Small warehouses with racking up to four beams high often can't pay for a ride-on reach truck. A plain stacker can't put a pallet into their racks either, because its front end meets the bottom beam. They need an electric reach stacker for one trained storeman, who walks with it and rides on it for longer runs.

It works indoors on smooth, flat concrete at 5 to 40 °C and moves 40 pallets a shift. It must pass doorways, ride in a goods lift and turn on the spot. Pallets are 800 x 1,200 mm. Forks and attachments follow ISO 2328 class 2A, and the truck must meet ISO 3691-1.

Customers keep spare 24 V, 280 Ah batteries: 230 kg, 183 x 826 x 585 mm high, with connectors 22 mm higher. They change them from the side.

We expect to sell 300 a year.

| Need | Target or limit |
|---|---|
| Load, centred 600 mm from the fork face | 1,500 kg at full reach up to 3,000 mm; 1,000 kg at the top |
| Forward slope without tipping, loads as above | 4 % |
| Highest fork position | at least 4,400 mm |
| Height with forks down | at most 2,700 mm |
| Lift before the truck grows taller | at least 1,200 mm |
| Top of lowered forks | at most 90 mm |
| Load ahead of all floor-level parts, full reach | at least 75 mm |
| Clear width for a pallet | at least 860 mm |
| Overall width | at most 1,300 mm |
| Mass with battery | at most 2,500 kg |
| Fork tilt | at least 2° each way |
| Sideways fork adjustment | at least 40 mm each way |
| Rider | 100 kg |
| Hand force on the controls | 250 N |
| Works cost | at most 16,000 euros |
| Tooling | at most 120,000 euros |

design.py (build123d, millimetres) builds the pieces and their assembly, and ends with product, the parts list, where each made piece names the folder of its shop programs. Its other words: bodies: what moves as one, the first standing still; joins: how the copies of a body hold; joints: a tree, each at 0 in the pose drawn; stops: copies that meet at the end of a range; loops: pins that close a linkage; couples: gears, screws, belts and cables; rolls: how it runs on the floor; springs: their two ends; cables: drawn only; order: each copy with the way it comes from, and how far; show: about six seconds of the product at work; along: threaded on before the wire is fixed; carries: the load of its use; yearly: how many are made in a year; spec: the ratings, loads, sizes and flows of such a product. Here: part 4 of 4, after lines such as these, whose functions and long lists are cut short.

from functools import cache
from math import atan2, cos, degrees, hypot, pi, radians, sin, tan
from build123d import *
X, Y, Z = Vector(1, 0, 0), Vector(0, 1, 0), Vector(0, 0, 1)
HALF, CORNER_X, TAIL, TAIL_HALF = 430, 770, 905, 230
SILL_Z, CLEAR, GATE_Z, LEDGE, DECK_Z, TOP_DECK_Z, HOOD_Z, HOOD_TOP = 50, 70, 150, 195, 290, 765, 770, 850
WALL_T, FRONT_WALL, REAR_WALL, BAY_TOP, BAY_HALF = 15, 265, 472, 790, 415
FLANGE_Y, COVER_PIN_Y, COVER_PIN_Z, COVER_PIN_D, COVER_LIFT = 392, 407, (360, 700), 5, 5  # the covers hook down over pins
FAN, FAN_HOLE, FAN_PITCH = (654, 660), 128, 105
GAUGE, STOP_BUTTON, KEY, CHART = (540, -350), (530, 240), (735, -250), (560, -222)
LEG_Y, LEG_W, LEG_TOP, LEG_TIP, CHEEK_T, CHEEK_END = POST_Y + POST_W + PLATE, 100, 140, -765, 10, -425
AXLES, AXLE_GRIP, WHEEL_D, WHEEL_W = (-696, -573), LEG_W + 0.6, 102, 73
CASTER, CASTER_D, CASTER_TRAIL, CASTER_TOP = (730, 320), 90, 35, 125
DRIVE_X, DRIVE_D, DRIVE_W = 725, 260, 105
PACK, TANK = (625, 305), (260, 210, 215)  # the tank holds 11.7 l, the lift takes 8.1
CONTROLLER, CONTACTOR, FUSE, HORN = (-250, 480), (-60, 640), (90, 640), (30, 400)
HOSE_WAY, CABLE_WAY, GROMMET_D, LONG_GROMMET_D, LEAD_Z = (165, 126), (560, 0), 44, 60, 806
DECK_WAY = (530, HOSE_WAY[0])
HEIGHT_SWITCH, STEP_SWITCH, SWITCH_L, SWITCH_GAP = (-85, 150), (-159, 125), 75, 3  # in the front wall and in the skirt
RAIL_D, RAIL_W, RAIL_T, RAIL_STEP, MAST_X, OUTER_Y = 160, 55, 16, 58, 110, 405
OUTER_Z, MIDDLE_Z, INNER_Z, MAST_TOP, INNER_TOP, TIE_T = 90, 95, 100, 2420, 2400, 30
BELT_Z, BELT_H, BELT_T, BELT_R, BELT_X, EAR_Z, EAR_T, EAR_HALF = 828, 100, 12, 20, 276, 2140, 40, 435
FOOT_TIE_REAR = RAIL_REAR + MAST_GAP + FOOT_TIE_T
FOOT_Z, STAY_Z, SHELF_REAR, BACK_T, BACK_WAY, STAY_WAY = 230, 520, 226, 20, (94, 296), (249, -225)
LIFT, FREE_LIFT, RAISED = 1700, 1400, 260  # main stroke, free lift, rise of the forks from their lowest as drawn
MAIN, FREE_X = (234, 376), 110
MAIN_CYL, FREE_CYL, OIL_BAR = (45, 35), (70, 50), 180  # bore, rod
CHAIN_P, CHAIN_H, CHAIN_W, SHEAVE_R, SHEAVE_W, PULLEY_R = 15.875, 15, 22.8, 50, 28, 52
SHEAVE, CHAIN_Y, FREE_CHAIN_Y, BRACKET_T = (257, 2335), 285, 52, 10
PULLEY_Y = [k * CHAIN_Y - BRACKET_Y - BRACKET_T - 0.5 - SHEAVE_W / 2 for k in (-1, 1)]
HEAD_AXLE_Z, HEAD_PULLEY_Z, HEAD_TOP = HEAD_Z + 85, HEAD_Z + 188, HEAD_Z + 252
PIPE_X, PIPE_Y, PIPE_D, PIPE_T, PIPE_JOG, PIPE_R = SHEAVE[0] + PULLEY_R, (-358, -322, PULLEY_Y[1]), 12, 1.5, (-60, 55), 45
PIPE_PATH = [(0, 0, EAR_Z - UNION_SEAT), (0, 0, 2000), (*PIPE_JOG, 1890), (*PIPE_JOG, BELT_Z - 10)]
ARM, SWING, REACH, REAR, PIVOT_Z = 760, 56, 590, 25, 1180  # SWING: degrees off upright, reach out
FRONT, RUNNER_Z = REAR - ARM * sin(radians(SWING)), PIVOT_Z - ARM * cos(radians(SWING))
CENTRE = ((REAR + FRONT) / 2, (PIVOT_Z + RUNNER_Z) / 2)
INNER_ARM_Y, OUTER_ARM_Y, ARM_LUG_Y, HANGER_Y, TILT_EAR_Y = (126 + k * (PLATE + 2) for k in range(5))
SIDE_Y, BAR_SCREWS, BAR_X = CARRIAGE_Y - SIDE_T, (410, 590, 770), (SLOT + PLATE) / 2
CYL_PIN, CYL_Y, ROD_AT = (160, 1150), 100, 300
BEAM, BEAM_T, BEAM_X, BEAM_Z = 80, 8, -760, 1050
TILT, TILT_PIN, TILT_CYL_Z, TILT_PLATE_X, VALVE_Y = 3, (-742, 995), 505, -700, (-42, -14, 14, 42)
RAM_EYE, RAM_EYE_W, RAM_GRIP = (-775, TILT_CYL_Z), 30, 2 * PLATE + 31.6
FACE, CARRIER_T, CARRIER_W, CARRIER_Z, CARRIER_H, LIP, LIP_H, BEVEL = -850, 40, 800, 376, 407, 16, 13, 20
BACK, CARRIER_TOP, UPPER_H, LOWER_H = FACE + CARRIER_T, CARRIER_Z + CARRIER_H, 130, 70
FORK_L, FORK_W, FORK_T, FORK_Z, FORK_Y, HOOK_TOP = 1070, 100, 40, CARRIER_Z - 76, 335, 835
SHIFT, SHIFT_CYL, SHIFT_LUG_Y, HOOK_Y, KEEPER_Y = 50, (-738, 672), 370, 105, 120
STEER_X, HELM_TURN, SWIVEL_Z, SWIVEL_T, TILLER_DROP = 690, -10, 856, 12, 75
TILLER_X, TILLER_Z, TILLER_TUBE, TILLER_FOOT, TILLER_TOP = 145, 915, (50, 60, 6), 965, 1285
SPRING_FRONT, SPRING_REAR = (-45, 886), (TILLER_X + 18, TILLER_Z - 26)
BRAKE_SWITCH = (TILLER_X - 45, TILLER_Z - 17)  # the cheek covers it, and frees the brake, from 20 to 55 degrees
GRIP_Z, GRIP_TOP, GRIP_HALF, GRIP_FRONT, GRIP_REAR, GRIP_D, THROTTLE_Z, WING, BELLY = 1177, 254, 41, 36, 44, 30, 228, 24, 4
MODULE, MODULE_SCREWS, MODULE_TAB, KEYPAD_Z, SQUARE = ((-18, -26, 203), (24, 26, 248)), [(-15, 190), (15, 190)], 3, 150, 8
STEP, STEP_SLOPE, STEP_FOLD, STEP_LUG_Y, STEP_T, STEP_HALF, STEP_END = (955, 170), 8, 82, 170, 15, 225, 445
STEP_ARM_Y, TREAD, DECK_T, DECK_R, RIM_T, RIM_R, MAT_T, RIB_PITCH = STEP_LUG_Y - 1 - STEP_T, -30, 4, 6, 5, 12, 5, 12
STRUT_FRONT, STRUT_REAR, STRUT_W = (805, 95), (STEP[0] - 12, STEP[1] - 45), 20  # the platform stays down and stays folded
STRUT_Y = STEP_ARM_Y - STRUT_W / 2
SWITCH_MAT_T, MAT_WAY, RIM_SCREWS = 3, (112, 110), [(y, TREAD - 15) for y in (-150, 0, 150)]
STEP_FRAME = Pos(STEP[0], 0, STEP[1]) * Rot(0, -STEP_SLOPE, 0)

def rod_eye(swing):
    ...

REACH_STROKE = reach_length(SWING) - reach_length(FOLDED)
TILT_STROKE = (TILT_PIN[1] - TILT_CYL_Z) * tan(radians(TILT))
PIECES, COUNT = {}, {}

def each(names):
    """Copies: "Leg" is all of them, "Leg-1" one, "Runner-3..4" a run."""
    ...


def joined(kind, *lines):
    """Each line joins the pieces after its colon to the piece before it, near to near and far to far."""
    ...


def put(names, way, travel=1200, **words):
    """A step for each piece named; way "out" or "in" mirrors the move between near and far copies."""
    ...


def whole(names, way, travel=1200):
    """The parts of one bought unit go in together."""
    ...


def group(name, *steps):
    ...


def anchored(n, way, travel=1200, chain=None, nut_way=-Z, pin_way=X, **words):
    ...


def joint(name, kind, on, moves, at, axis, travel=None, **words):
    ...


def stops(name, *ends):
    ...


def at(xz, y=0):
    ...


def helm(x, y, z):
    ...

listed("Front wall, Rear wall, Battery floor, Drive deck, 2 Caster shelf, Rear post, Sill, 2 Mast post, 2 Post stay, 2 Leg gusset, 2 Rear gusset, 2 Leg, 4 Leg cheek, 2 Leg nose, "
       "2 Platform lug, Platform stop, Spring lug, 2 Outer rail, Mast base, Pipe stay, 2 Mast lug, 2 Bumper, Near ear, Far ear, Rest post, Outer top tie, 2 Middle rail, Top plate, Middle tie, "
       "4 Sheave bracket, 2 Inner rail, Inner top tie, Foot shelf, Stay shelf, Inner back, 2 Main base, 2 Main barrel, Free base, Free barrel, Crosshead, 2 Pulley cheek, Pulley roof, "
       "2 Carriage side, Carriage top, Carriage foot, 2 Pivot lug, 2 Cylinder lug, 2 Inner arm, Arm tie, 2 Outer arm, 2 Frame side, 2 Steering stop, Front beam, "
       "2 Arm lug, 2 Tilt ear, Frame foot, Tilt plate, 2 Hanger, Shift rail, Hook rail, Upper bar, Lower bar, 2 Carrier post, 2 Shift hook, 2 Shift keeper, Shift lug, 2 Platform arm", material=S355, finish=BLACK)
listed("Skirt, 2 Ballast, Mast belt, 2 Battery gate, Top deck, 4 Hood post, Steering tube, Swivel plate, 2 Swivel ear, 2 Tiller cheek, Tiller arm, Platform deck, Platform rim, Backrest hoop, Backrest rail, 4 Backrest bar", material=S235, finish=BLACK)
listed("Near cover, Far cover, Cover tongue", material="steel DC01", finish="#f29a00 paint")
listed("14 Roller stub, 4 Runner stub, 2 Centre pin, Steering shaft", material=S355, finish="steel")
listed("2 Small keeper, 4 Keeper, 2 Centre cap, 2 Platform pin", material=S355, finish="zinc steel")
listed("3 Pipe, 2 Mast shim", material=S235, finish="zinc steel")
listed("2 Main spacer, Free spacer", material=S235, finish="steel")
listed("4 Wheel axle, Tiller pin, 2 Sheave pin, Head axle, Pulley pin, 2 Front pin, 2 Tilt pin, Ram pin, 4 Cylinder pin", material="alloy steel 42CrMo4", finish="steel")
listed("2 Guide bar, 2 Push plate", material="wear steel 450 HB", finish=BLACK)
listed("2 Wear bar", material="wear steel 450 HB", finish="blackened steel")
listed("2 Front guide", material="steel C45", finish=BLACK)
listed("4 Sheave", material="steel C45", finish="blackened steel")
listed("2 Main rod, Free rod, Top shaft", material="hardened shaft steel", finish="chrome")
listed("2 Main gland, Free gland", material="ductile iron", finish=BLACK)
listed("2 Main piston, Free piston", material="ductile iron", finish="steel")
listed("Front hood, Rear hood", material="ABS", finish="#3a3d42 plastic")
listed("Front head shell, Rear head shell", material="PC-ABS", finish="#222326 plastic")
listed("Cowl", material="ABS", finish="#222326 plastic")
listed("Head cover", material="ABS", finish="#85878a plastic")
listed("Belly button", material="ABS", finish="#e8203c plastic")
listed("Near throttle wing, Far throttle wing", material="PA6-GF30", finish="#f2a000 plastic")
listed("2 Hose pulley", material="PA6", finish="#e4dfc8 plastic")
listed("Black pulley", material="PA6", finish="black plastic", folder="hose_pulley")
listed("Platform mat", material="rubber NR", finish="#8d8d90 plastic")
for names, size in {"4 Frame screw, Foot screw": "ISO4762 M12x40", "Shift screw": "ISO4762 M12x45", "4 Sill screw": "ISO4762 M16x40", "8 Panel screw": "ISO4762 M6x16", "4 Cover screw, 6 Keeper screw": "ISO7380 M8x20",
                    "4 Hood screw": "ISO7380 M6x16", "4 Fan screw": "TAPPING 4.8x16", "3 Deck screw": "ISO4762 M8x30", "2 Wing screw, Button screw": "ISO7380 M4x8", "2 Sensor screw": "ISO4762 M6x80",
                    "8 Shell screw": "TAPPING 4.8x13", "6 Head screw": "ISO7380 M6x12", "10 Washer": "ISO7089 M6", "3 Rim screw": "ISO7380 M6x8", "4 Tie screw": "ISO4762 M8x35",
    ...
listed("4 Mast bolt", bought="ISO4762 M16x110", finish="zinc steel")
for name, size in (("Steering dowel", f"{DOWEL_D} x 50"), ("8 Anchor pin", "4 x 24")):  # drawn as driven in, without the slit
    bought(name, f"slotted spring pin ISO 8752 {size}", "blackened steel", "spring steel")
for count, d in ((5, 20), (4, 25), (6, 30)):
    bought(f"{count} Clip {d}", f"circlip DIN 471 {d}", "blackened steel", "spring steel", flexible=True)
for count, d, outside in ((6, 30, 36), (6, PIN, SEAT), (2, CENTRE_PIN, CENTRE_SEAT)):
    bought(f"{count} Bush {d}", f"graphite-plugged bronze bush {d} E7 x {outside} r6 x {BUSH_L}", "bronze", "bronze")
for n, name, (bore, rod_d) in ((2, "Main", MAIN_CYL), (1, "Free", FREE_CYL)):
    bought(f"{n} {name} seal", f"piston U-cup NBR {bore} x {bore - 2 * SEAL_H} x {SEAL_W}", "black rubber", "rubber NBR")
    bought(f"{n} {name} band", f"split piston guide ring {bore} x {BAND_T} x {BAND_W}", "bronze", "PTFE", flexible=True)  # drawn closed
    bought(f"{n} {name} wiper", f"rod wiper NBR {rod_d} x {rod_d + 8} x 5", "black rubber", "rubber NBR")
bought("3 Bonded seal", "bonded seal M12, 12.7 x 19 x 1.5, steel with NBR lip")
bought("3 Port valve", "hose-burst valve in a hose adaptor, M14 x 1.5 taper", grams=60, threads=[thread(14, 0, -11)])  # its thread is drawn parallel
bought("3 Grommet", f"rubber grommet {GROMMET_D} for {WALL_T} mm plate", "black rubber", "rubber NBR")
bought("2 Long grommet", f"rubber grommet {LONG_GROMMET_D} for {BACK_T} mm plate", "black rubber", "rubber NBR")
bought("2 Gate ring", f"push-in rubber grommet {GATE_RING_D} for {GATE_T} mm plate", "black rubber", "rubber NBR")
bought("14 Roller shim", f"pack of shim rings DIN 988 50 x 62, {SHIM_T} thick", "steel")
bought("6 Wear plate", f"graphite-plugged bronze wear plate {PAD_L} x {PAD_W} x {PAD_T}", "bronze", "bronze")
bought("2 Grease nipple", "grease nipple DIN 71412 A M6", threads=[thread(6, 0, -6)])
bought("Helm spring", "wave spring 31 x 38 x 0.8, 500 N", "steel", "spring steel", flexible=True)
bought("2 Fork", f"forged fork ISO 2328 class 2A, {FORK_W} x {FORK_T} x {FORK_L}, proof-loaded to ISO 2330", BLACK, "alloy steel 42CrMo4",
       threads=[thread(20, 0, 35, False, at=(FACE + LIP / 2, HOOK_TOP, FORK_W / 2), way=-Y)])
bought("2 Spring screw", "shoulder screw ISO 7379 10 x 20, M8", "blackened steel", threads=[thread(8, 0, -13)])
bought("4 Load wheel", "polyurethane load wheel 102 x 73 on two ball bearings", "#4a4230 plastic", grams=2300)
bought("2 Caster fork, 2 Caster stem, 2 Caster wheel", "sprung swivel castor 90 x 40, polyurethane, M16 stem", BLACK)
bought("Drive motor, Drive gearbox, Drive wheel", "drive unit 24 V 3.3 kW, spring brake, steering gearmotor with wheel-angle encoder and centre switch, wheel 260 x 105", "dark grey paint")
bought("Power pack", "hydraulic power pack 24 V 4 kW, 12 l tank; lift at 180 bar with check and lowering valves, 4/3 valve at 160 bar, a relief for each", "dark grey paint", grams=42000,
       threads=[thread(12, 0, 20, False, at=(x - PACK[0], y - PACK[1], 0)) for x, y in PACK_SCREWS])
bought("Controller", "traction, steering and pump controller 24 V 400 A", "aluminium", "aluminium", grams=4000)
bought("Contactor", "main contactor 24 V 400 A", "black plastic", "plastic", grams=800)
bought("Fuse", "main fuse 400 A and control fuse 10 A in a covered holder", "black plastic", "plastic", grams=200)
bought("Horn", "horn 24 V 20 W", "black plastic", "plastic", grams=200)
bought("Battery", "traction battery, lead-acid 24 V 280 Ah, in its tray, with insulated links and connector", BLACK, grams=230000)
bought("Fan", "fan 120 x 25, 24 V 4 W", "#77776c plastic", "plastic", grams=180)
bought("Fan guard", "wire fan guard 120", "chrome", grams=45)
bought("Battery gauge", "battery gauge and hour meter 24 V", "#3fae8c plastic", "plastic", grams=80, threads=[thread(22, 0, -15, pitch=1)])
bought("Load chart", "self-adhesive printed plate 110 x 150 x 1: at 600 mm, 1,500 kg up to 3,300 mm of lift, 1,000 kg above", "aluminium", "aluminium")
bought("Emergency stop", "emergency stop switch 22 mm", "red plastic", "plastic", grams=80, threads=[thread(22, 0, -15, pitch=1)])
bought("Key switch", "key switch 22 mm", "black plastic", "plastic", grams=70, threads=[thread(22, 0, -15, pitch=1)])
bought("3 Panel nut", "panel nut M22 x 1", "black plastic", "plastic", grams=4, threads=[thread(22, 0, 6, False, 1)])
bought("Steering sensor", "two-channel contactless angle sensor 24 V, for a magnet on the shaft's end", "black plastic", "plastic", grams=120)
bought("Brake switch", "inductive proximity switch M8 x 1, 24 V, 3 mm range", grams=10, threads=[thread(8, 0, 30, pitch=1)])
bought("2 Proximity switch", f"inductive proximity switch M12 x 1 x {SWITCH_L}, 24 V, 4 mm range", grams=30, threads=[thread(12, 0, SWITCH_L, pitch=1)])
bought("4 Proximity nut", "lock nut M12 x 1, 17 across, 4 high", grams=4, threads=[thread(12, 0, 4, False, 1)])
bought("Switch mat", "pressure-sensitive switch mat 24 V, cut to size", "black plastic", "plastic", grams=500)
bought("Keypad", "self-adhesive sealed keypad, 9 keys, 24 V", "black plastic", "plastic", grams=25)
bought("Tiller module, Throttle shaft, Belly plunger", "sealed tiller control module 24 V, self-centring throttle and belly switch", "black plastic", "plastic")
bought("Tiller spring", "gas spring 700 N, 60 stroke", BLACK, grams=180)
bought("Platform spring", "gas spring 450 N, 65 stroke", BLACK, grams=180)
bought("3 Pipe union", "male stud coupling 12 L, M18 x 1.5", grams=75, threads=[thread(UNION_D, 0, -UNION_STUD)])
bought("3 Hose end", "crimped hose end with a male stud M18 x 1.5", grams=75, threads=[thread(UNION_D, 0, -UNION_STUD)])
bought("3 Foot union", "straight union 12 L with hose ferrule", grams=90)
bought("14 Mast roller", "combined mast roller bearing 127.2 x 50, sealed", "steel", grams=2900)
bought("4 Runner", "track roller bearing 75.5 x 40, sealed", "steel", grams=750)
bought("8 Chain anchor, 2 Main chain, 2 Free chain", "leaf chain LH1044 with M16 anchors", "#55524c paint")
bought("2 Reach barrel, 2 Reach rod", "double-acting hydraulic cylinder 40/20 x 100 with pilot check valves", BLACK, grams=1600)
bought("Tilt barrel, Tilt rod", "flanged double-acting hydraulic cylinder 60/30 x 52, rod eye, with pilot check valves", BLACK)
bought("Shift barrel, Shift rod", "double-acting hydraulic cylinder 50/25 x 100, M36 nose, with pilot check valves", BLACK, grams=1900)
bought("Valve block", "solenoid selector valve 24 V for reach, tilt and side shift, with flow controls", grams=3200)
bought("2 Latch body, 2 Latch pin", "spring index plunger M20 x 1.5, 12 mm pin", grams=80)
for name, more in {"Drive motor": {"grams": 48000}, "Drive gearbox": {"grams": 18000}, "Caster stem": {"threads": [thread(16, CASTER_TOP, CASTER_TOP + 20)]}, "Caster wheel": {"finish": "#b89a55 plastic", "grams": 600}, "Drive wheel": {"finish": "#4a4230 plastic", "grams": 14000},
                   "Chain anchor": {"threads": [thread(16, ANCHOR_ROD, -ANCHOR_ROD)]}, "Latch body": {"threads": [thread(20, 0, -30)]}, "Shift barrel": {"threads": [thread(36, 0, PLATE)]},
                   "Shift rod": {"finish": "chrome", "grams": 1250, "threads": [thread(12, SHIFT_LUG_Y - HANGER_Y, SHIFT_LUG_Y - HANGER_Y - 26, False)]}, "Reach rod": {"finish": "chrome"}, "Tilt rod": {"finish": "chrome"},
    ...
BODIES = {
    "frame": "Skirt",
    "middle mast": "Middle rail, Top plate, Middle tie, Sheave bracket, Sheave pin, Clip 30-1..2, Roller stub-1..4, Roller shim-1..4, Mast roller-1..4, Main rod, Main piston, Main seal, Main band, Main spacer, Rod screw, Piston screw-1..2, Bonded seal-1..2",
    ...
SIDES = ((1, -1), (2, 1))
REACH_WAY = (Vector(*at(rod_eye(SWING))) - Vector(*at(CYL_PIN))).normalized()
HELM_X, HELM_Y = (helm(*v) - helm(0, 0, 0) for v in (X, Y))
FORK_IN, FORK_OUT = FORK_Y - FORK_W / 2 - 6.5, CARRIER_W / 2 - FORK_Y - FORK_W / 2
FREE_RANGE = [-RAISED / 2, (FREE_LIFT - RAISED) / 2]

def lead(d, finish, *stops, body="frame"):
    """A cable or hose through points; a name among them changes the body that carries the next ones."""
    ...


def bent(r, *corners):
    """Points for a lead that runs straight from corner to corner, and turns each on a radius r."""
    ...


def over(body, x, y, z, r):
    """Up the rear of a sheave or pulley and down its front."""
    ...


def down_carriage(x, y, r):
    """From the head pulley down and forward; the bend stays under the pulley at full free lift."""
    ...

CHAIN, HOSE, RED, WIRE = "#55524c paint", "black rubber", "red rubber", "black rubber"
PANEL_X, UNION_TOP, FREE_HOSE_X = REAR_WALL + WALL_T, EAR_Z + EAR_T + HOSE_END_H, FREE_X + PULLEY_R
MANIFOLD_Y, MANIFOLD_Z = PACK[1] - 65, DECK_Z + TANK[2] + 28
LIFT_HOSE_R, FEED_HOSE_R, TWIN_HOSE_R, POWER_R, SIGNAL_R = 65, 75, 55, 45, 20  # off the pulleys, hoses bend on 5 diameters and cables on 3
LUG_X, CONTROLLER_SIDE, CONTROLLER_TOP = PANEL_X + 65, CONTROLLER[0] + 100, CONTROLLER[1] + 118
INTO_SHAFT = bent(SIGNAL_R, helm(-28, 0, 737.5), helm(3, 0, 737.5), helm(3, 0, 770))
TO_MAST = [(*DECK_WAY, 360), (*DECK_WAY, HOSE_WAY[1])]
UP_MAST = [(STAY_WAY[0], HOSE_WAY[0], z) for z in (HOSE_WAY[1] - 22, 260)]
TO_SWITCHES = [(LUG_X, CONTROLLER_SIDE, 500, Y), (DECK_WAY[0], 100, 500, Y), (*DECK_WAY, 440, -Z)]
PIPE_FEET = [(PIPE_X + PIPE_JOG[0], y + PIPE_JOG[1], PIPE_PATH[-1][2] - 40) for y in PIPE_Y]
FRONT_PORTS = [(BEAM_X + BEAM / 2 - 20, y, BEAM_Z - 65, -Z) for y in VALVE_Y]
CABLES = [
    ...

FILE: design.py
    lead(11, HOSE, "front frame", FRONT_PORTS[1], "tilt frame", *bent(TWIN_HOSE_R, *[at((SHIFT_CYL[0], z), 20) for z in (780, SHIFT_CYL[1])], at(SHIFT_CYL, 2 * SHIFT + 70 - HANGER_Y))),
    lead(11, HOSE, "front frame", FRONT_PORTS[0], "tilt frame", *bent(TWIN_HOSE_R, *[(SHIFT_CYL[0], y, SHIFT_CYL[1] + z) for y, z in ((-35, 170), (-35, 88), (-190, 88), (-190, 30))])),
    # battery, fuse, contactor, controller and back
    lead(14, RED, *bent(POWER_R, (445, 8, BAY_TOP + 3), (LUG_X + 4, 8, LEAD_Z + 6), (LUG_X + 4, 8, FUSE[1] + 30), (PANEL_X + 23, FUSE[0] - 20, FUSE[1] + 30))),
    lead(14, RED, *[(PANEL_X + 23, y, FUSE[1] - 25) for y in (FUSE[0] - 20, CONTACTOR[0] + 30)]),
    lead(14, RED, *bent(POWER_R, *[(PANEL_X + 40, y, z) for y, z in ((CONTACTOR[0] - 30, 655), (-180, 655), (-180, CONTROLLER_TOP))])),
    lead(14, WIRE, *bent(POWER_R, (445, -8, BAY_TOP + 3), *[(LUG_X + 4, y, z) for y, z in ((-8, LEAD_Z + 6), (-8, 700), (-220, 700), (-220, CONTROLLER_TOP))])),

    *[lead(12, WIRE, (LUG_X, CONTROLLER_SIDE, z, Y), (DRIVE_X - 112, -35, z, Y)) for z in (520, 540, 560)],
    *[lead(12, colour, (LUG_X, CONTROLLER_SIDE, z, Y), (570, -30, z + 10), (590, 130, z + 160), (PACK[0], PACK[1] - 64, z + 200, Y)) for colour, z in ((RED, 440), (WIRE, 460))],
    # control leads, two or more cores each, fed through the control fuse; key switch and emergency stop lie in series with the contactor's coil
    lead(6, WIRE, (PANEL_X + 35, FUSE[0], FUSE[1], X), (580, -20, 680, -Y), (PANEL_X + 85, -165, 595, -X)),
    lead(6, WIRE, (LUG_X, CONTROLLER_SIDE, 400, Y), (575, -20, 400, Y), (PANEL_X + 45, *HORN, -X)),
    lead(7, WIRE, (LUG_X, CONTROLLER_SIDE, 420, Y), (590, -30, 420, Y), (600, 150, 500), (PACK[0], MANIFOLD_Y, MANIFOLD_Z, Y)),
    lead(6, WIRE, *bent(LIFT_HOSE_R, (LUG_X, CONTROLLER_SIDE, 480), (*DECK_WAY, 480), TO_MAST[1], *UP_MAST, (*STAY_WAY, 560), (*STAY_WAY, 1890)), (315, -255, 2010), (340, -340, EAR_Z, Z), (338, -340, 2200), (316, -340, 2275, Z),
         *over("middle mast", SHEAVE[0], PULLEY_Y[0], SHEAVE[1], PULLEY_R + 6), "inner mast", (199, PULLEY_Y[0], 600, -Z), (222, -297, 464), (222, -215, 424, Y), (218, 0, 424, Y), (226, 66, 490, Z), (226, 66, 640, Z), (FREE_HOSE_X + 12, 0, 1100, Z),
         *over("free ram", FREE_X, 0, HEAD_PULLEY_Z, PULLEY_R + 6), "carriage", *down_carriage(52, 0, TWIN_HOSE_R - 6), "front frame", *bent(SIGNAL_R, (-625, 0, 900), (-650, 0, 900), (-650, 0, BEAM_Z - 25), (BEAM_X + BEAM, 0, BEAM_Z - 25))),
    lead(7, WIRE, (PANEL_X + 85, -250, 440, X), (DRIVE_X - 70, -173, 460, Y)),
    lead(5, WIRE, (PANEL_X + 85, -250, 520, X), (DRIVE_X - 70, -165, DECK_Z + 222, Y)),
    lead(5, WIRE, *TO_SWITCHES, *bent(LIFT_HOSE_R, *TO_MAST, (430, *HOSE_WAY)), (360, -20, 140), (FOOT_TIE_REAR + SWITCH_GAP + SWITCH_L, *HEIGHT_SWITCH, -X)),
    lead(5, WIRE, *TO_SWITCHES, (*DECK_WAY, 250, -Z), (550, 0, 225, -Y), (630, -165, 135), (760, -170, 110, X), (STEP[0] - 30 - SWITCH_GAP - SWITCH_L, *STEP_SWITCH, X)),
    lead(5, WIRE, *TO_SWITCHES, (*DECK_WAY, 250, -Z), (620, 162, 215, X), (790, 160, 200), (TAIL - 25, STRUT_Y, 148, X), (TAIL + 10, STRUT_Y, 148, X), (960, 120, 105),
         "platform", (1030, MAT_WAY[1], 118, X), (*(STEP_FRAME * Pos(*MAT_WAY, TREAD)).position, Z)),
    lead(6, WIRE, (LUG_X + 12, CONTROLLER[0] - 100, 590, -Y), (FAN[0] - 50, 29 - HALF, FAN[1] - 50, -Y)),
    lead(6, WIRE, (PANEL_X + 85, -260, 590, X), (610, -150, 690), (STEER_X, -25, 696, Y)),
    lead(6, WIRE, (PANEL_X + 20, -200, CONTROLLER_TOP, Z), (PANEL_X + 20, CONTACTOR[0] - 30, CONTACTOR[1] + 30, Y)),
    *[lead(6, WIRE, (PANEL_X + 85, -280, 590, X), (595, -100, 710), (CABLE_WAY[0] + 11, 0, 745, Z), (CABLE_WAY[0] + 20, y / 16, 785), (600, y * 0.6, 795), (x, y - 11 * y / abs(y), HOOD_TOP - 40)) for x, y in (GAUGE, STOP_BUTTON, KEY)],
    lead(6, WIRE, (PANEL_X + 85, -240, 590, X), (610, -100, 720), "swivel", *INTO_SHAFT, *bent(SIGNAL_R, helm(-2.5, -2, 840), helm(-2.5, -2, 875), helm(26, 17, 875)), (*helm(100, 14, 930),),
         "tiller", (*helm(TILLER_X, 0, TILLER_FOOT + 10), Z), (*helm(TILLER_X, 0, GRIP_Z + MODULE[0][2]), Z)),
    lead(4, WIRE, "tiller", (*helm(TILLER_X - GRIP_FRONT, 0, GRIP_Z + KEYPAD_Z), HELM_X), (*helm(TILLER_X - 5, 10, GRIP_Z + MODULE[0][2]), Z)),
    lead(3, WIRE, "swivel", (*helm(BRAKE_SWITCH[0], 61, BRAKE_SWITCH[1]), HELM_Y), (*helm(86, 73, 896), -HELM_X), (*helm(50, 36, 912), -HELM_Y), (*helm(95, 8, 935),),
         "tiller", (*helm(TILLER_X, -8, TILLER_FOOT + 10), Z), (*helm(TILLER_X, -8, GRIP_Z + MODULE[0][2]), Z)),
    # one bus lead carries all of the tiller's signals; a sleeve guards it where it leaves the steering shaft
    lead(10, WIRE, "swivel", *INTO_SHAFT[:3]),
]

product = {
    "name": "Electric walkie reach stacker, 1.5 t",
    "yearly": 300,

    "pieces": PIECES,

    "bodies": {name: each(copies) for name, copies in BODIES.items()},
    "joins": joined(
        "weld",  # MIG; stubs are plug-welded, pins welded in their end chamfers and dressed flush; the cover tongue is spot-welded
        "Skirt: Front wall, Rear wall, Drive deck, Caster shelf, Mast post, Rear gusset, Platform lug, Platform stop, Spring lug", "Drive deck: Rear post, Rear wall, Ballast", "Sill: Front wall, Mast post",
        "Battery floor: Front wall, Rear wall",
        "Mast post: Post stay, Leg gusset", "Front wall: Post stay", "Leg: Leg gusset, Leg cheek, Rear gusset", "Leg cheek: Leg nose", "Platform lug: Platform stop", "Near cover: Cover tongue",
        "Top deck: Hood post, Steering tube, Steering stop", "Swivel plate: Steering shaft, Swivel ear", "Tiller arm: Tiller cheek", "Platform deck: Platform arm, Platform rim", "Platform pin: Small keeper",
        "Outer rail: Mast base, Mast belt, Mast lug, Bumper, Outer top tie", "Outer rail-1: Near ear", "Outer rail-2: Far ear", "Rest post: Far ear, Outer top tie", "Mast belt: Pipe stay",
        "Middle rail: Top plate, Middle tie, Roller stub-1..4", "Top plate: Sheave bracket", "Inner rail: Foot shelf, Stay shelf, Inner back, Roller stub-5..8", "Inner back: Foot shelf, Stay shelf",
        "Main barrel: Main base", "Free barrel: Free base", "Pulley cheek: Crosshead, Pulley roof",
        "Carriage side: Carriage top, Carriage foot, Guide bar, Roller stub-9..14", "Carriage top: Pivot lug, Cylinder lug", "Cylinder lug: Cylinder pin-1..2",
        "Inner arm: Arm tie, Centre pin, Cylinder pin-3..4, Runner stub-1..2", "Outer arm: Runner stub-3..4", "Front pin: Keeper-1..2", "Tilt pin: Keeper-3..4",
        "Frame side: Front guide, Front beam, Frame foot, Tilt plate", "Front beam: Arm lug, Tilt ear", "Shift rail: Hanger, Push plate", "Hook rail: Hanger, Push plate",
        "Upper bar: Carrier post, Shift hook, Shift lug", "Lower bar: Carrier post", "Backrest hoop: Backrest rail, Backrest bar", "Backrest rail: Backrest bar",
    ) + joined(
        "press",  # each roller's tyre turns on the bearing inside it; both are drawn as one piece, fast on the stub
        "Roller stub: Mast roller", "Runner stub: Runner", "Sheave: Bush 30-1..4", "Steering tube: Bush 30-5..6", "Inner arm: Bush 35-1..2", "Outer arm: Bush 35-3..4, Bush 50", "Hanger: Bush 35-5..6",
        "Steering shaft: Steering dowel", "Swivel ear: Front dowel", "Tiller cheek: Rear dowel", "Rear wall: Cover pin", "Chain anchor: Anchor pin",
    ) + joined(
        "snap", "Wheel axle: Clip 20-1..4", "Tiller pin: Clip 20-5", "Cylinder pin: Clip 25", "Sheave pin: Clip 30-1..2", "Head axle: Clip 30-3", "Pulley pin: Clip 30-4", "Steering shaft: Clip 30-5", "Ram pin: Clip 30-6",
        "Main piston: Main seal, Main band", "Free piston: Free seal, Free band", "Battery gate: Gate ring",
        "Front wall: Grommet-1", "Rear wall: Grommet-2", "Top deck: Grommet-3", "Drive deck: Long grommet-1", "Inner back: Long grommet-2",
    ) + joined(
        "crimp", "Pipe: Pipe union, Foot union",  # a nut draws a cutting ring into the pipe
    ) + joined("glue", "Switch mat: Platform deck, Platform mat", "Belly plunger: Belly button", "Front head shell: Keypad", "Front hood: Load chart", "Steering shaft: Steering magnet")
    + joined("rests", "Battery floor: Battery", "Main piston: Main spacer", "Free piston: Free spacer"),
    "joints": [
        # Every cylinder is held by oil shut in behind a valve; holds_by names the pair that shuts it in
        joint("lift", "slide", "frame", "middle mast", [MAST_X, 0, 1000], Z, [0, LIFT], holds_by=each("Main seal-1, Main barrel-1")),
        joint("inner lift", "slide", "middle mast", "inner mast", [MAST_X, 0, 1000], Z, [0, LIFT]),
        joint("free lift", "slide", "inner mast", "free ram", [FREE_X, 0, 1000], Z, FREE_RANGE, holds_by=each("Free seal, Free barrel")),
        joint("carriage", "slide", "inner mast", "carriage", [MAST_X, 0, 800], Z, [-RAISED, FREE_LIFT - RAISED]),
        joint("inner arms", "hinge", "carriage", "inner arms", [REAR, 0, PIVOT_Z], Y),
        *[joint(f"scissor {n}", "hinge", "inner arms", f"outer arm {n}", at(CENTRE, k * OUTER_ARM_Y), Y) for n, k in SIDES],
        joint("front pivot", "hinge", "outer arm 1", "front frame", [FRONT, -OUTER_ARM_Y, PIVOT_Z], Y),
        *[joint(f"reach barrel {n}", "hinge", "carriage", f"reach barrel {n}", at(CYL_PIN, k * CYL_Y), Y) for n, k in SIDES],
        joint("reach", "slide", "reach barrel 1", "reach rod 1", at(CYL_PIN, -CYL_Y), REACH_WAY, [-REACH_STROKE, 0], holds_by=each("Reach barrel-1, Reach rod-1")),
        joint("reach rod 2", "slide", "reach barrel 2", "reach rod 2", at(CYL_PIN, CYL_Y), REACH_WAY),
        joint("tilt ram", "slide", "front frame", "tilt rod", [TILT_PLATE_X, 0, TILT_CYL_Z], -X, [-TILT_STROKE, TILT_STROKE], holds_by=each("Tilt barrel, Tilt rod")),
        joint("tilt", "hinge", "front frame", "tilt frame", at(TILT_PIN), Y),
        joint("side shift", "slide", "tilt frame", "carrier", at(SHIFT_CYL), Y, [-SHIFT, SHIFT], holds_by=each("Shift barrel, Shift rod")),
        *[joint(f"fork {n}", "slide", "carrier", f"fork {n}", [FACE, k * FORK_Y, CARRIER_TOP], Y * -k, [-FORK_OUT, FORK_IN], after={f"latch {n}": 10}, holds_by=each(f"Latch pin-{n}, Upper bar")) for n, k in SIDES],
        *[joint(f"latch {n}", "slide", f"fork {n}", f"latch pin {n}", [FACE + LIP / 2, k * FORK_Y, HOOK_TOP], Z, [0, 10], holds_by="hand") for n, k in SIDES],  # the plunger's own spring returns it
        *[joint(f"sheave {n}", "hinge", "middle mast", f"sheave {n}", at(SHEAVE, k * CHAIN_Y), Y) for n, k in SIDES],
        *[joint(f"sheave {n + 2}", "hinge", "free ram", f"sheave {n + 2}", [FREE_X, k * FREE_CHAIN_Y, HEAD_AXLE_Z], Y) for n, k in SIDES],
        *[joint(f"pulley {n}", "hinge", "middle mast", f"pulley {n}", at(SHEAVE, PULLEY_Y[n - 1]), Y) for n in (1, 2)],
        joint("pulley 3", "hinge", "free ram", "pulley 3", [FREE_X, 0, HEAD_PULLEY_Z], Y),
        joint("helm", "hinge", "frame", "swivel", [STEER_X, 0, SWIVEL_Z], Z, [-90 - HELM_TURN, 90 - HELM_TURN], holds_by=each("Helm spring, Steering shaft")),
        joint("tiller", "hinge", "swivel", "tiller", helm(TILLER_X, 0, TILLER_Z), HELM_Y, [0, TILLER_DROP]),
        # Springs inside the module centre the throttle and lift the belly button; neither keeps a setting
        joint("throttle", "hinge", "tiller", "throttle", helm(TILLER_X, 0, GRIP_Z + THROTTLE_Z), HELM_Y, [-15, 15], holds_by=each("Tiller module, Throttle shaft")),
        joint("belly button", "slide", "tiller", "belly button", helm(TILLER_X, 0, GRIP_Z + GRIP_TOP), -Z, [0, BELLY], holds_by=each("Tiller module, Belly plunger")),
        joint("platform", "hinge", "frame", "platform", at(STEP), -Y, [0, STEP_FOLD]),
        # Steering is by wire: with the key on, the motor turns the wheel until its encoder agrees with the sensor at the helm
        joint("steering", "hinge", "frame", "drive gearbox", [DRIVE_X, 0, DECK_Z], Z, [-90, 90], holds_by=each("Drive motor, Drive gearbox")),
        joint("drive", "hinge", "drive gearbox", "drive wheel", [DRIVE_X, 0, DRIVE_D / 2], Y),
        *[joint(f"caster {n}", "hinge", "frame", f"caster fork {n}", [CASTER[0], k * CASTER[1], CASTER_TOP], Z) for n, k in SIDES],
        *[joint(f"caster wheel {n}", "hinge", f"caster fork {n}", f"caster wheel {n}", [CASTER[0] + CASTER_TRAIL, k * CASTER[1], CASTER_D / 2], Y) for n, k in SIDES],
        *[joint(f"load wheel {2 * n - 1 + i}", "hinge", "frame", f"load wheel {2 * n - 1 + i}", [x, k * (LEG_Y + LEG_W / 2), WHEEL_D / 2], Y) for n, k in SIDES for i, x in enumerate(AXLES)],
    ],
    "stops": stops("lift", (0, "Top plate, Outer rail-1"), (LIFT, "Main spacer-1, Main gland-1")) + stops("free lift", (FREE_RANGE[0], "Crosshead, Free gland"), (FREE_RANGE[1], "Free spacer, Free gland"))
    + stops("reach", (0, "Runner-3, Wear bar-1"), (-REACH_STROKE, "Reach rod-1, Reach barrel-1")) + stops("tilt ram", (-TILT_STROKE, "Tilt rod, Tilt barrel"), (TILT_STROKE, "Tilt rod, Tilt barrel"))
    + stops("side shift", (-SHIFT, "Shift rod, Shift barrel"), (SHIFT, "Shift rod, Shift barrel")) + stops("tiller", (0, "Tiller cheek-1, Swivel plate"), (TILLER_DROP, "Tiller cheek-1, Swivel plate"))
    + stops("helm", (-90 - HELM_TURN, "Steering dowel, Steering stop-2"), (90 - HELM_TURN, "Steering dowel, Steering stop-1")) + stops("platform", (0, "Platform arm-1, Platform stop"), (STEP_FOLD, "Platform arm-1, Platform stop"))
    + [s for n in (1, 2) for s in stops(f"fork {n}", (-FORK_OUT, f"Fork-{n}, Backrest hoop"), (FORK_IN, f"Fork-{n}, Fork stop"))],
    "loops": [
        {"between": ["carriage", "outer arm 1"], "type": "slot", "at": [REAR, -SIDE_Y, RUNNER_Z], "axis": Y, "along": Z},
        {"between": ["front frame", "inner arms"], "type": "slot", "at": [FRONT, -INNER_ARM_Y, RUNNER_Z], "axis": Y, "along": Z},
        {"between": ["tilt frame", "tilt rod"], "type": "slot", "at": at(RAM_EYE), "axis": Y, "along": Z},
        {"between": ["outer arm 2", "front frame"], "at": [FRONT, OUTER_ARM_Y, PIVOT_Z], "axis": Y},
        *[{"between": [f"reach rod {n}", "inner arms"], "at": at(rod_eye(SWING), k * CYL_Y), "axis": Y} for n, k in SIDES],
    ],
    # Leaf chains, drawn among the cables, make both couples; the inner mast rises twice as far as the middle one
    "couples": [{"follows": "inner lift", "drive": "lift", "ratio": 1, "cable": True},
                {"follows": "carriage", "drive": "free lift", "ratio": 2, "cable": True}],
    "rolls": {"along": -X, "driven_by": "drive", "wheels": [["drive", "Drive wheel-1"], *[[f"{name.lower()} {n}", f"{name}-{n}"] for name in ("Load wheel", "Caster wheel") for n in range(1, COUNT[name] + 1)]]},
    # Each gas spring is a tube and a rod, drawn as one piece
    "springs": [{"copy": "Tiller spring-1", "from": ["swivel", helm(*at(SPRING_FRONT))], "to": ["tiller", helm(*at(SPRING_REAR))]},
                {"copy": "Platform spring-1", "from": ["frame", at(STRUT_FRONT, STRUT_Y)], "to": ["platform", at(STRUT_REAR, STRUT_Y)]}],
    "cables": CABLES,
    "order": [
        *put("Sill, Front wall", Z), *put("Battery floor, Rear wall, Drive deck, Rear post", Z), *put("Mast post", "out"), *put("Skirt", X), *put("Ballast, Caster shelf, Spring lug", -Z, 250),
        *put("Post stay, Leg gusset, Leg", "out"), *put("Leg cheek, Leg nose", Z), *put("Rear gusset, Platform lug, Platform stop", X),
        *put("Load wheel", Z), *put("Wheel axle", "out"), *put("Clip 20-1..4", "in", 60),
        *[s for n in (1, 2) for s in whole(f"Caster stem-{n}, Caster fork-{n}, Caster wheel-{n}", -Z, 200)],
        *put("Proximity switch-2, Proximity nut-3", X, 80), *put("Proximity nut-4", -X, 55), *put("Cover pin", -X, 30),
        *put("Grommet-1", -X, 40), *put("Grommet-2", X, 40), *put("Long grommet-1, Controller, Contactor, Fuse, Horn", Z), *put("Panel screw", [[100, 0, 0], [100, 0, 600]]), *whole("Drive motor, Drive gearbox, Drive wheel", Z), *put("Frame screw, Power pack", Z), *put("Pack screw", -Z, 400),
        *group("platform", put("Platform deck", Z), put("Platform arm", "out"), put("Platform rim", X), put("Rim screw", X.rotate(Axis.Y, -STEP_SLOPE)), put("Switch mat, Platform mat", Z)), *put("@platform", X),
        *group("platform pin 1", put("Platform pin-1, Small keeper-1", -Y)), *put("@platform pin 1", -Y), *group("platform pin 2", put("Platform pin-2, Small keeper-2", Y)), *put("@platform pin 2", Y),
        *put("Keeper screw-5..6", "out"), *put("Platform spring", -X, 100), *put("Spring screw", -Y, 45),
        *group("outer mast", put("Mast base, Outer rail", Z), put("Mast belt", X), put("Pipe stay", -Z, 200), put("Near ear, Far ear", X), put("Rest post, Outer top tie", Z), put("Mast lug", "out"), put("Bumper", -X)),
        *put("Mast shim, @outer mast", Z), *put("Mast bolt, Sill screw", Z, 200), *put("Proximity switch-1, Proximity nut-2", X, 80), *put("Proximity nut-1", -X, 55),
        *put("Pipe-1..2", [[0, 0, 16.5], [0, 60, 0], [-500, 0, 0]]), *put("Pipe-3", [[0, 0, 16.5], [-500, 0, 0]]), *put("Cable gland", Z, 100),
        *[s for n in (1, 2, 3) for s in put(f"Pipe union-{n}", [[0, 0, -14], [100, 0, 0]], aside={f"Pipe-{n}": [0, 0, -30]})], *put("Hose end", [[0, 0, 14], [200, 0, 0]]), *put("Foot union", -Z, 30),

        *[s for n in (1, 2) for s in group(f"main barrel {n}", put(f"Main base-{n}, Main barrel-{n}", Z))
          + group(f"main rod {n}", put(f"Main rod-{n}", Z), put(f"Main spacer-{n}, Main piston-{n}, Main seal-{n}, Main band-{n}, Bonded seal-{n}, Piston screw-{n}", -Z))
          + group(f"main gland {n}", put(f"Main gland-{n}, Main wiper-{n}", Z)) + put(f"@main barrel {n}, @main rod {n}, @main gland {n}", Z, 2500)], *put("Base screw", -Z, 60), *put("Port valve-1..2", "in", 30),
        *group("middle mast", put("Middle tie", X), put("Middle rail", -X), put("Top plate", Z), put("Sheave bracket", X), put("Roller stub-1..4, Roller shim-1..4, Mast roller-1..4", "out")),
        *put("@middle mast", Z, 2500), *put("Rod screw", Z),
        *group("free barrel", put("Free base, Free barrel", Z)), *group("free rod", put("Free rod", Z), put("Free spacer, Free piston, Free seal, Free band, Bonded seal-3, Piston screw-3", -Z)), *group("free gland", put("Free gland, Free wiper", Z)),
        *[s for n in (1, 2, 3, 4) for s in group(f"sheave {n}", put(f"Sheave-{n}, Bush 30-{n}", Y))],
        *group("crosshead", put("Crosshead, Pulley cheek, Pulley roof", Z), put("Hose pulley-2", X), put("Pulley pin", -Y), put("Clip 30-4", Y), put("@sheave 3, Head axle", -Y), put("@sheave 4, Clip 30-3", Y)),

        *group("inner mast", put("Foot shelf, Inner back, Stay shelf", Z), put("Inner rail", -X), put("Roller stub-5..8, Roller shim-5..8, Mast roller-5..8", "out"), put("@free barrel, @free rod, @free gland", Z, 2500),
               put("Foot screw", -Z), put("Port valve-3", [[10, 10, 0], [10, 60, 0], [-400, 60, 0]]), put("Long grommet-2", X, 40), anchored(3, Z, 2500), anchored(4, Z, 2500),
               *[anchored(4 + n, Z, 2500, f"Free chain-{n}", [[0, 0, -60], [0, 60 * k, -60], [-400, 60 * k, -60]], -X) for n, k in SIDES]),
        *put("@inner mast", Z, 2500),
        *group("inner arms", put("Arm tie", Z), put("Inner arm, Centre pin, Cylinder pin-3..4", "out"), put("Runner stub-1..2", "in", 60), put("Bush 35-1..2", "out"), put("Runner-1..2", "in", 60)),
        *[s for n, k in SIDES for s in group(f"outer arm {n}", put(f"Outer arm-{n}, Runner stub-{n + 2}, Bush 35-{n + 2}, Bush 50-{n}, Runner-{n + 2}", Y * k))],
        *group("scissor", put("@inner arms", Z), put("@outer arm 1", -Y), put("@outer arm 2", Y), put("Centre cap, Cap screw", "out")),
        *group("front frame", put("Frame foot, Tilt plate", Z), put("Frame side, Front guide", "out"), put("Front beam", Z), put("Arm lug", X), put("Tilt ear", "out"), whole("Tilt barrel, Tilt rod", -X),
               put("Carrier screw", -X), put("Valve block", X), put("Valve screw", -Z, 80)),
        *[s for n, k in SIDES for name, i in (("Front", 0), ("Tilt", 2)) for s in group(f"{name.lower()} pin {n}", put(f"{name} pin-{n}, Keeper-{n + i}", Y * k))],
        *group("reach unit", put("Carriage top, Pivot lug, Cylinder lug", -Z), put("Cylinder pin-1..2", "out"), put("Carriage side", "out"), put("Guide bar, Carriage foot", -X), put("Roller stub-9..14, Roller shim-9..14, Mast roller-9..14", "out"),
               put("@scissor", -X), put("Wear bar", -X), put("Bar screw", "out"), put("Top shaft", -Y), put("Shaft set screw", X), whole("Reach barrel-1, Reach rod-1", Y, 100), whole("Reach barrel-2, Reach rod-2", -Y, 100),
               put("Clip 25-1, Clip 25-3", Y, 40), put("Clip 25-2, Clip 25-4", -Y, 40), put("@front frame", [[0, 0, -100], [-600, 0, -100]]), put("@front pin 1", -Y), put("@front pin 2", Y), put("Keeper screw-1..2", "out"),
               anchored(7, Z), anchored(8, Z)),
        *put("@reach unit, @crosshead", Z, 2500), *put("Head set screw", X, 100), *put("Inner top tie, Tie screw", Z),
        *put("@sheave 1, @sheave 2, Black pulley, Hose pulley-1", [[0, 0, -20], [300, 0, -20]]),
        *[s for n in (1, 2) for s in anchored(n, [[0, 0, 70], [300, 0, 0]], 0, f"Main chain-{n}", aside={copy: [-13.5, 0, 0] for copy in each(f"Sheave-{n}, Bush 30-{n}")})],
        *put("Sheave pin", "in", 120), *put("Clip 30-1..2", "out", 12),
        *group("tilt frame", put("Push plate, Shift rail, Hook rail", -X), put("Hanger", X), put("Bush 35-5..6", "out"), put("Wear plate-1..2, Wear screw-1..4", Z),
               put("Wear plate-3..4, Wear screw-5..8", X), put("Wear plate-5..6, Wear screw-9..12", -X), whole("Shift barrel, Shift rod", Y, 200)),
        *put("@tilt frame", -X), *put("@tilt pin 1", -Y), *put("@tilt pin 2", Y), *put("Keeper screw-3..4", "out"), *put("Ram pin", -Y, 100), *put("Clip 30-6", Y, 40),
        *group("carrier", put("Lower bar, Carrier post, Upper bar", Z), put("Shift hook, Shift lug", X), put("Fork stop, Grease nipple", Z)), *put("@carrier", [[0, 0, 60], [-400, 0, 60]]),
        *put("Shift keeper", -Z, 60), *put("Hook screw", X, 70), *put("Shift screw", -Y), *put("Fork", "out"), *whole("Latch body-1, Latch pin-1", Z), *whole("Latch body-2, Latch pin-2", Z),
        *group("backrest", put("Backrest hoop, Backrest bar, Backrest rail", -Z)), *put("@backrest", Z), *put("Backrest bolt", "out"),
        *group("top deck", put("Top deck, Steering tube, Hood post", Z), put("Steering stop", -Z), put("Bush 30-6, Grommet-3", Z), put("Bush 30-5", -Z)), *put("@top deck, Deck screw", Z, 200),
        *group("front hood", put("Front hood, Battery gauge, Emergency stop, Load chart", Z), put("Panel nut-1..2", -Z)), *group("rear hood", put("Rear hood, Key switch", Z), put("Panel nut-3", -Z)),
        *put("@front hood, @rear hood, Washer-1..4, Hood screw", Z, 300),
        *group("rear head", put("Rear head shell, Head cover", HELM_X), put("Shell screw-5..6", -HELM_X)),
        *group("tiller", put("Tiller arm, Tiller cheek", -Z), put("Tiller spring", -HELM_X), put("Rear dowel", -HELM_Y), put("Front head shell, Washer-5..8, Head screw-1..4, Keypad", -HELM_X),
               whole("Tiller module, Throttle shaft, Belly plunger", HELM_X), put("Shell screw-7..8, @rear head", HELM_X), put("Shell screw-1..4", -HELM_X),
               put("Near throttle wing, Wing screw-1", -HELM_Y), put("Far throttle wing, Wing screw-2", HELM_Y), put("Belly button, Button screw", Z)),
        *group("swivel", put("Steering shaft, Swivel plate, Swivel ear, @tiller", Z), put("Tiller pin, Front dowel", -HELM_Y), put("Clip 20-5, Brake switch, Switch nut", HELM_Y), put("Steering magnet", -Z), put("Cowl", [[0, 0, 60], [-300, 50, 60]]), put("Washer-9..10, Head screw-5..6", Z, 150)),
        *put("Helm spring, @swivel", Z), *put("Clip 30-5", [[0, 0, -70], [0, -600, -70]]), *put("Steering dowel", [-70 * HELM_X, -70 * HELM_X - 600 * Y]),
        *group("sensor", put("Steering sensor, Sensor screw", -Z)), *put("@sensor", [[0, 0, -24], [0, -600, -24]]),
        *group("near cover", put("Near cover", Z), put("Cover tongue", -X, 100), put("Fan guard, Fan", Y, 100), put("Fan screw", -Y)),
        *put("Battery", [[0, 0, 1], [0, -1000, 0]]), *put("Battery gate", [[0, 0, 50], [0, 0, 700]]), *put("Gate ring, Cover screw-1..2", "out"),
        *[s for cover, k in (("@near cover", -1), ("Far cover", 1)) for s in put(cover, [[0, 0, COVER_LIFT], [0, 700 * k, 0]])], *put("Cover screw-3..4", X),
    ],
    "show": [{"move": {"reach": -REACH_STROKE, "tiller": 45, "helm": -HELM_TURN}, "seconds": 1}, {"move": {"free lift": FREE_RANGE[1], "tilt ram": TILT_STROKE, "drive": -180}, "seconds": 1.2},
             {"move": {"lift": LIFT * 0.6}, "seconds": 1.1}, {"move": {"reach": 0, "tilt ram": 0, "side shift": SHIFT}, "seconds": 1}, {"move": {"lift": 0, "free lift": 0, "side shift": 0, "drive": 0}, "seconds": 1.3},
             {"move": {"helm": 45 - HELM_TURN, "steering": 45}, "seconds": 0.5}, {"move": {"helm": 0, "steering": 0, "tiller": 0}, "seconds": 0.5}],
    # Load chart at 600 mm: 1,500 kg up to 3,300 mm of lift, 1,000 kg at the top
    "carries": [{"on": each("Fork"), "newtons": 14700}, {"on": each("Platform mat"), "newtons": 1000}],
    "spec": {"volts": 24, "watts": 4000, "size": [None, 2 * (LEG_Y + LEG_W), MAST_TOP + TIE_T], "grams": 2190e3, "loads": [{"in": barrel, "bar": OIL_BAR} for barrel in each("Main barrel, Free barrel")],
             "flows": [{"of": "oil", "bar": OIL_BAR, "in": [*PIPE_FEET[2][:2], PIPE_PATH[-1][2] + 30], "out": [PIPE_X, PIPE_Y[2], UNION_TOP - 10], "bore": 8}]},
}
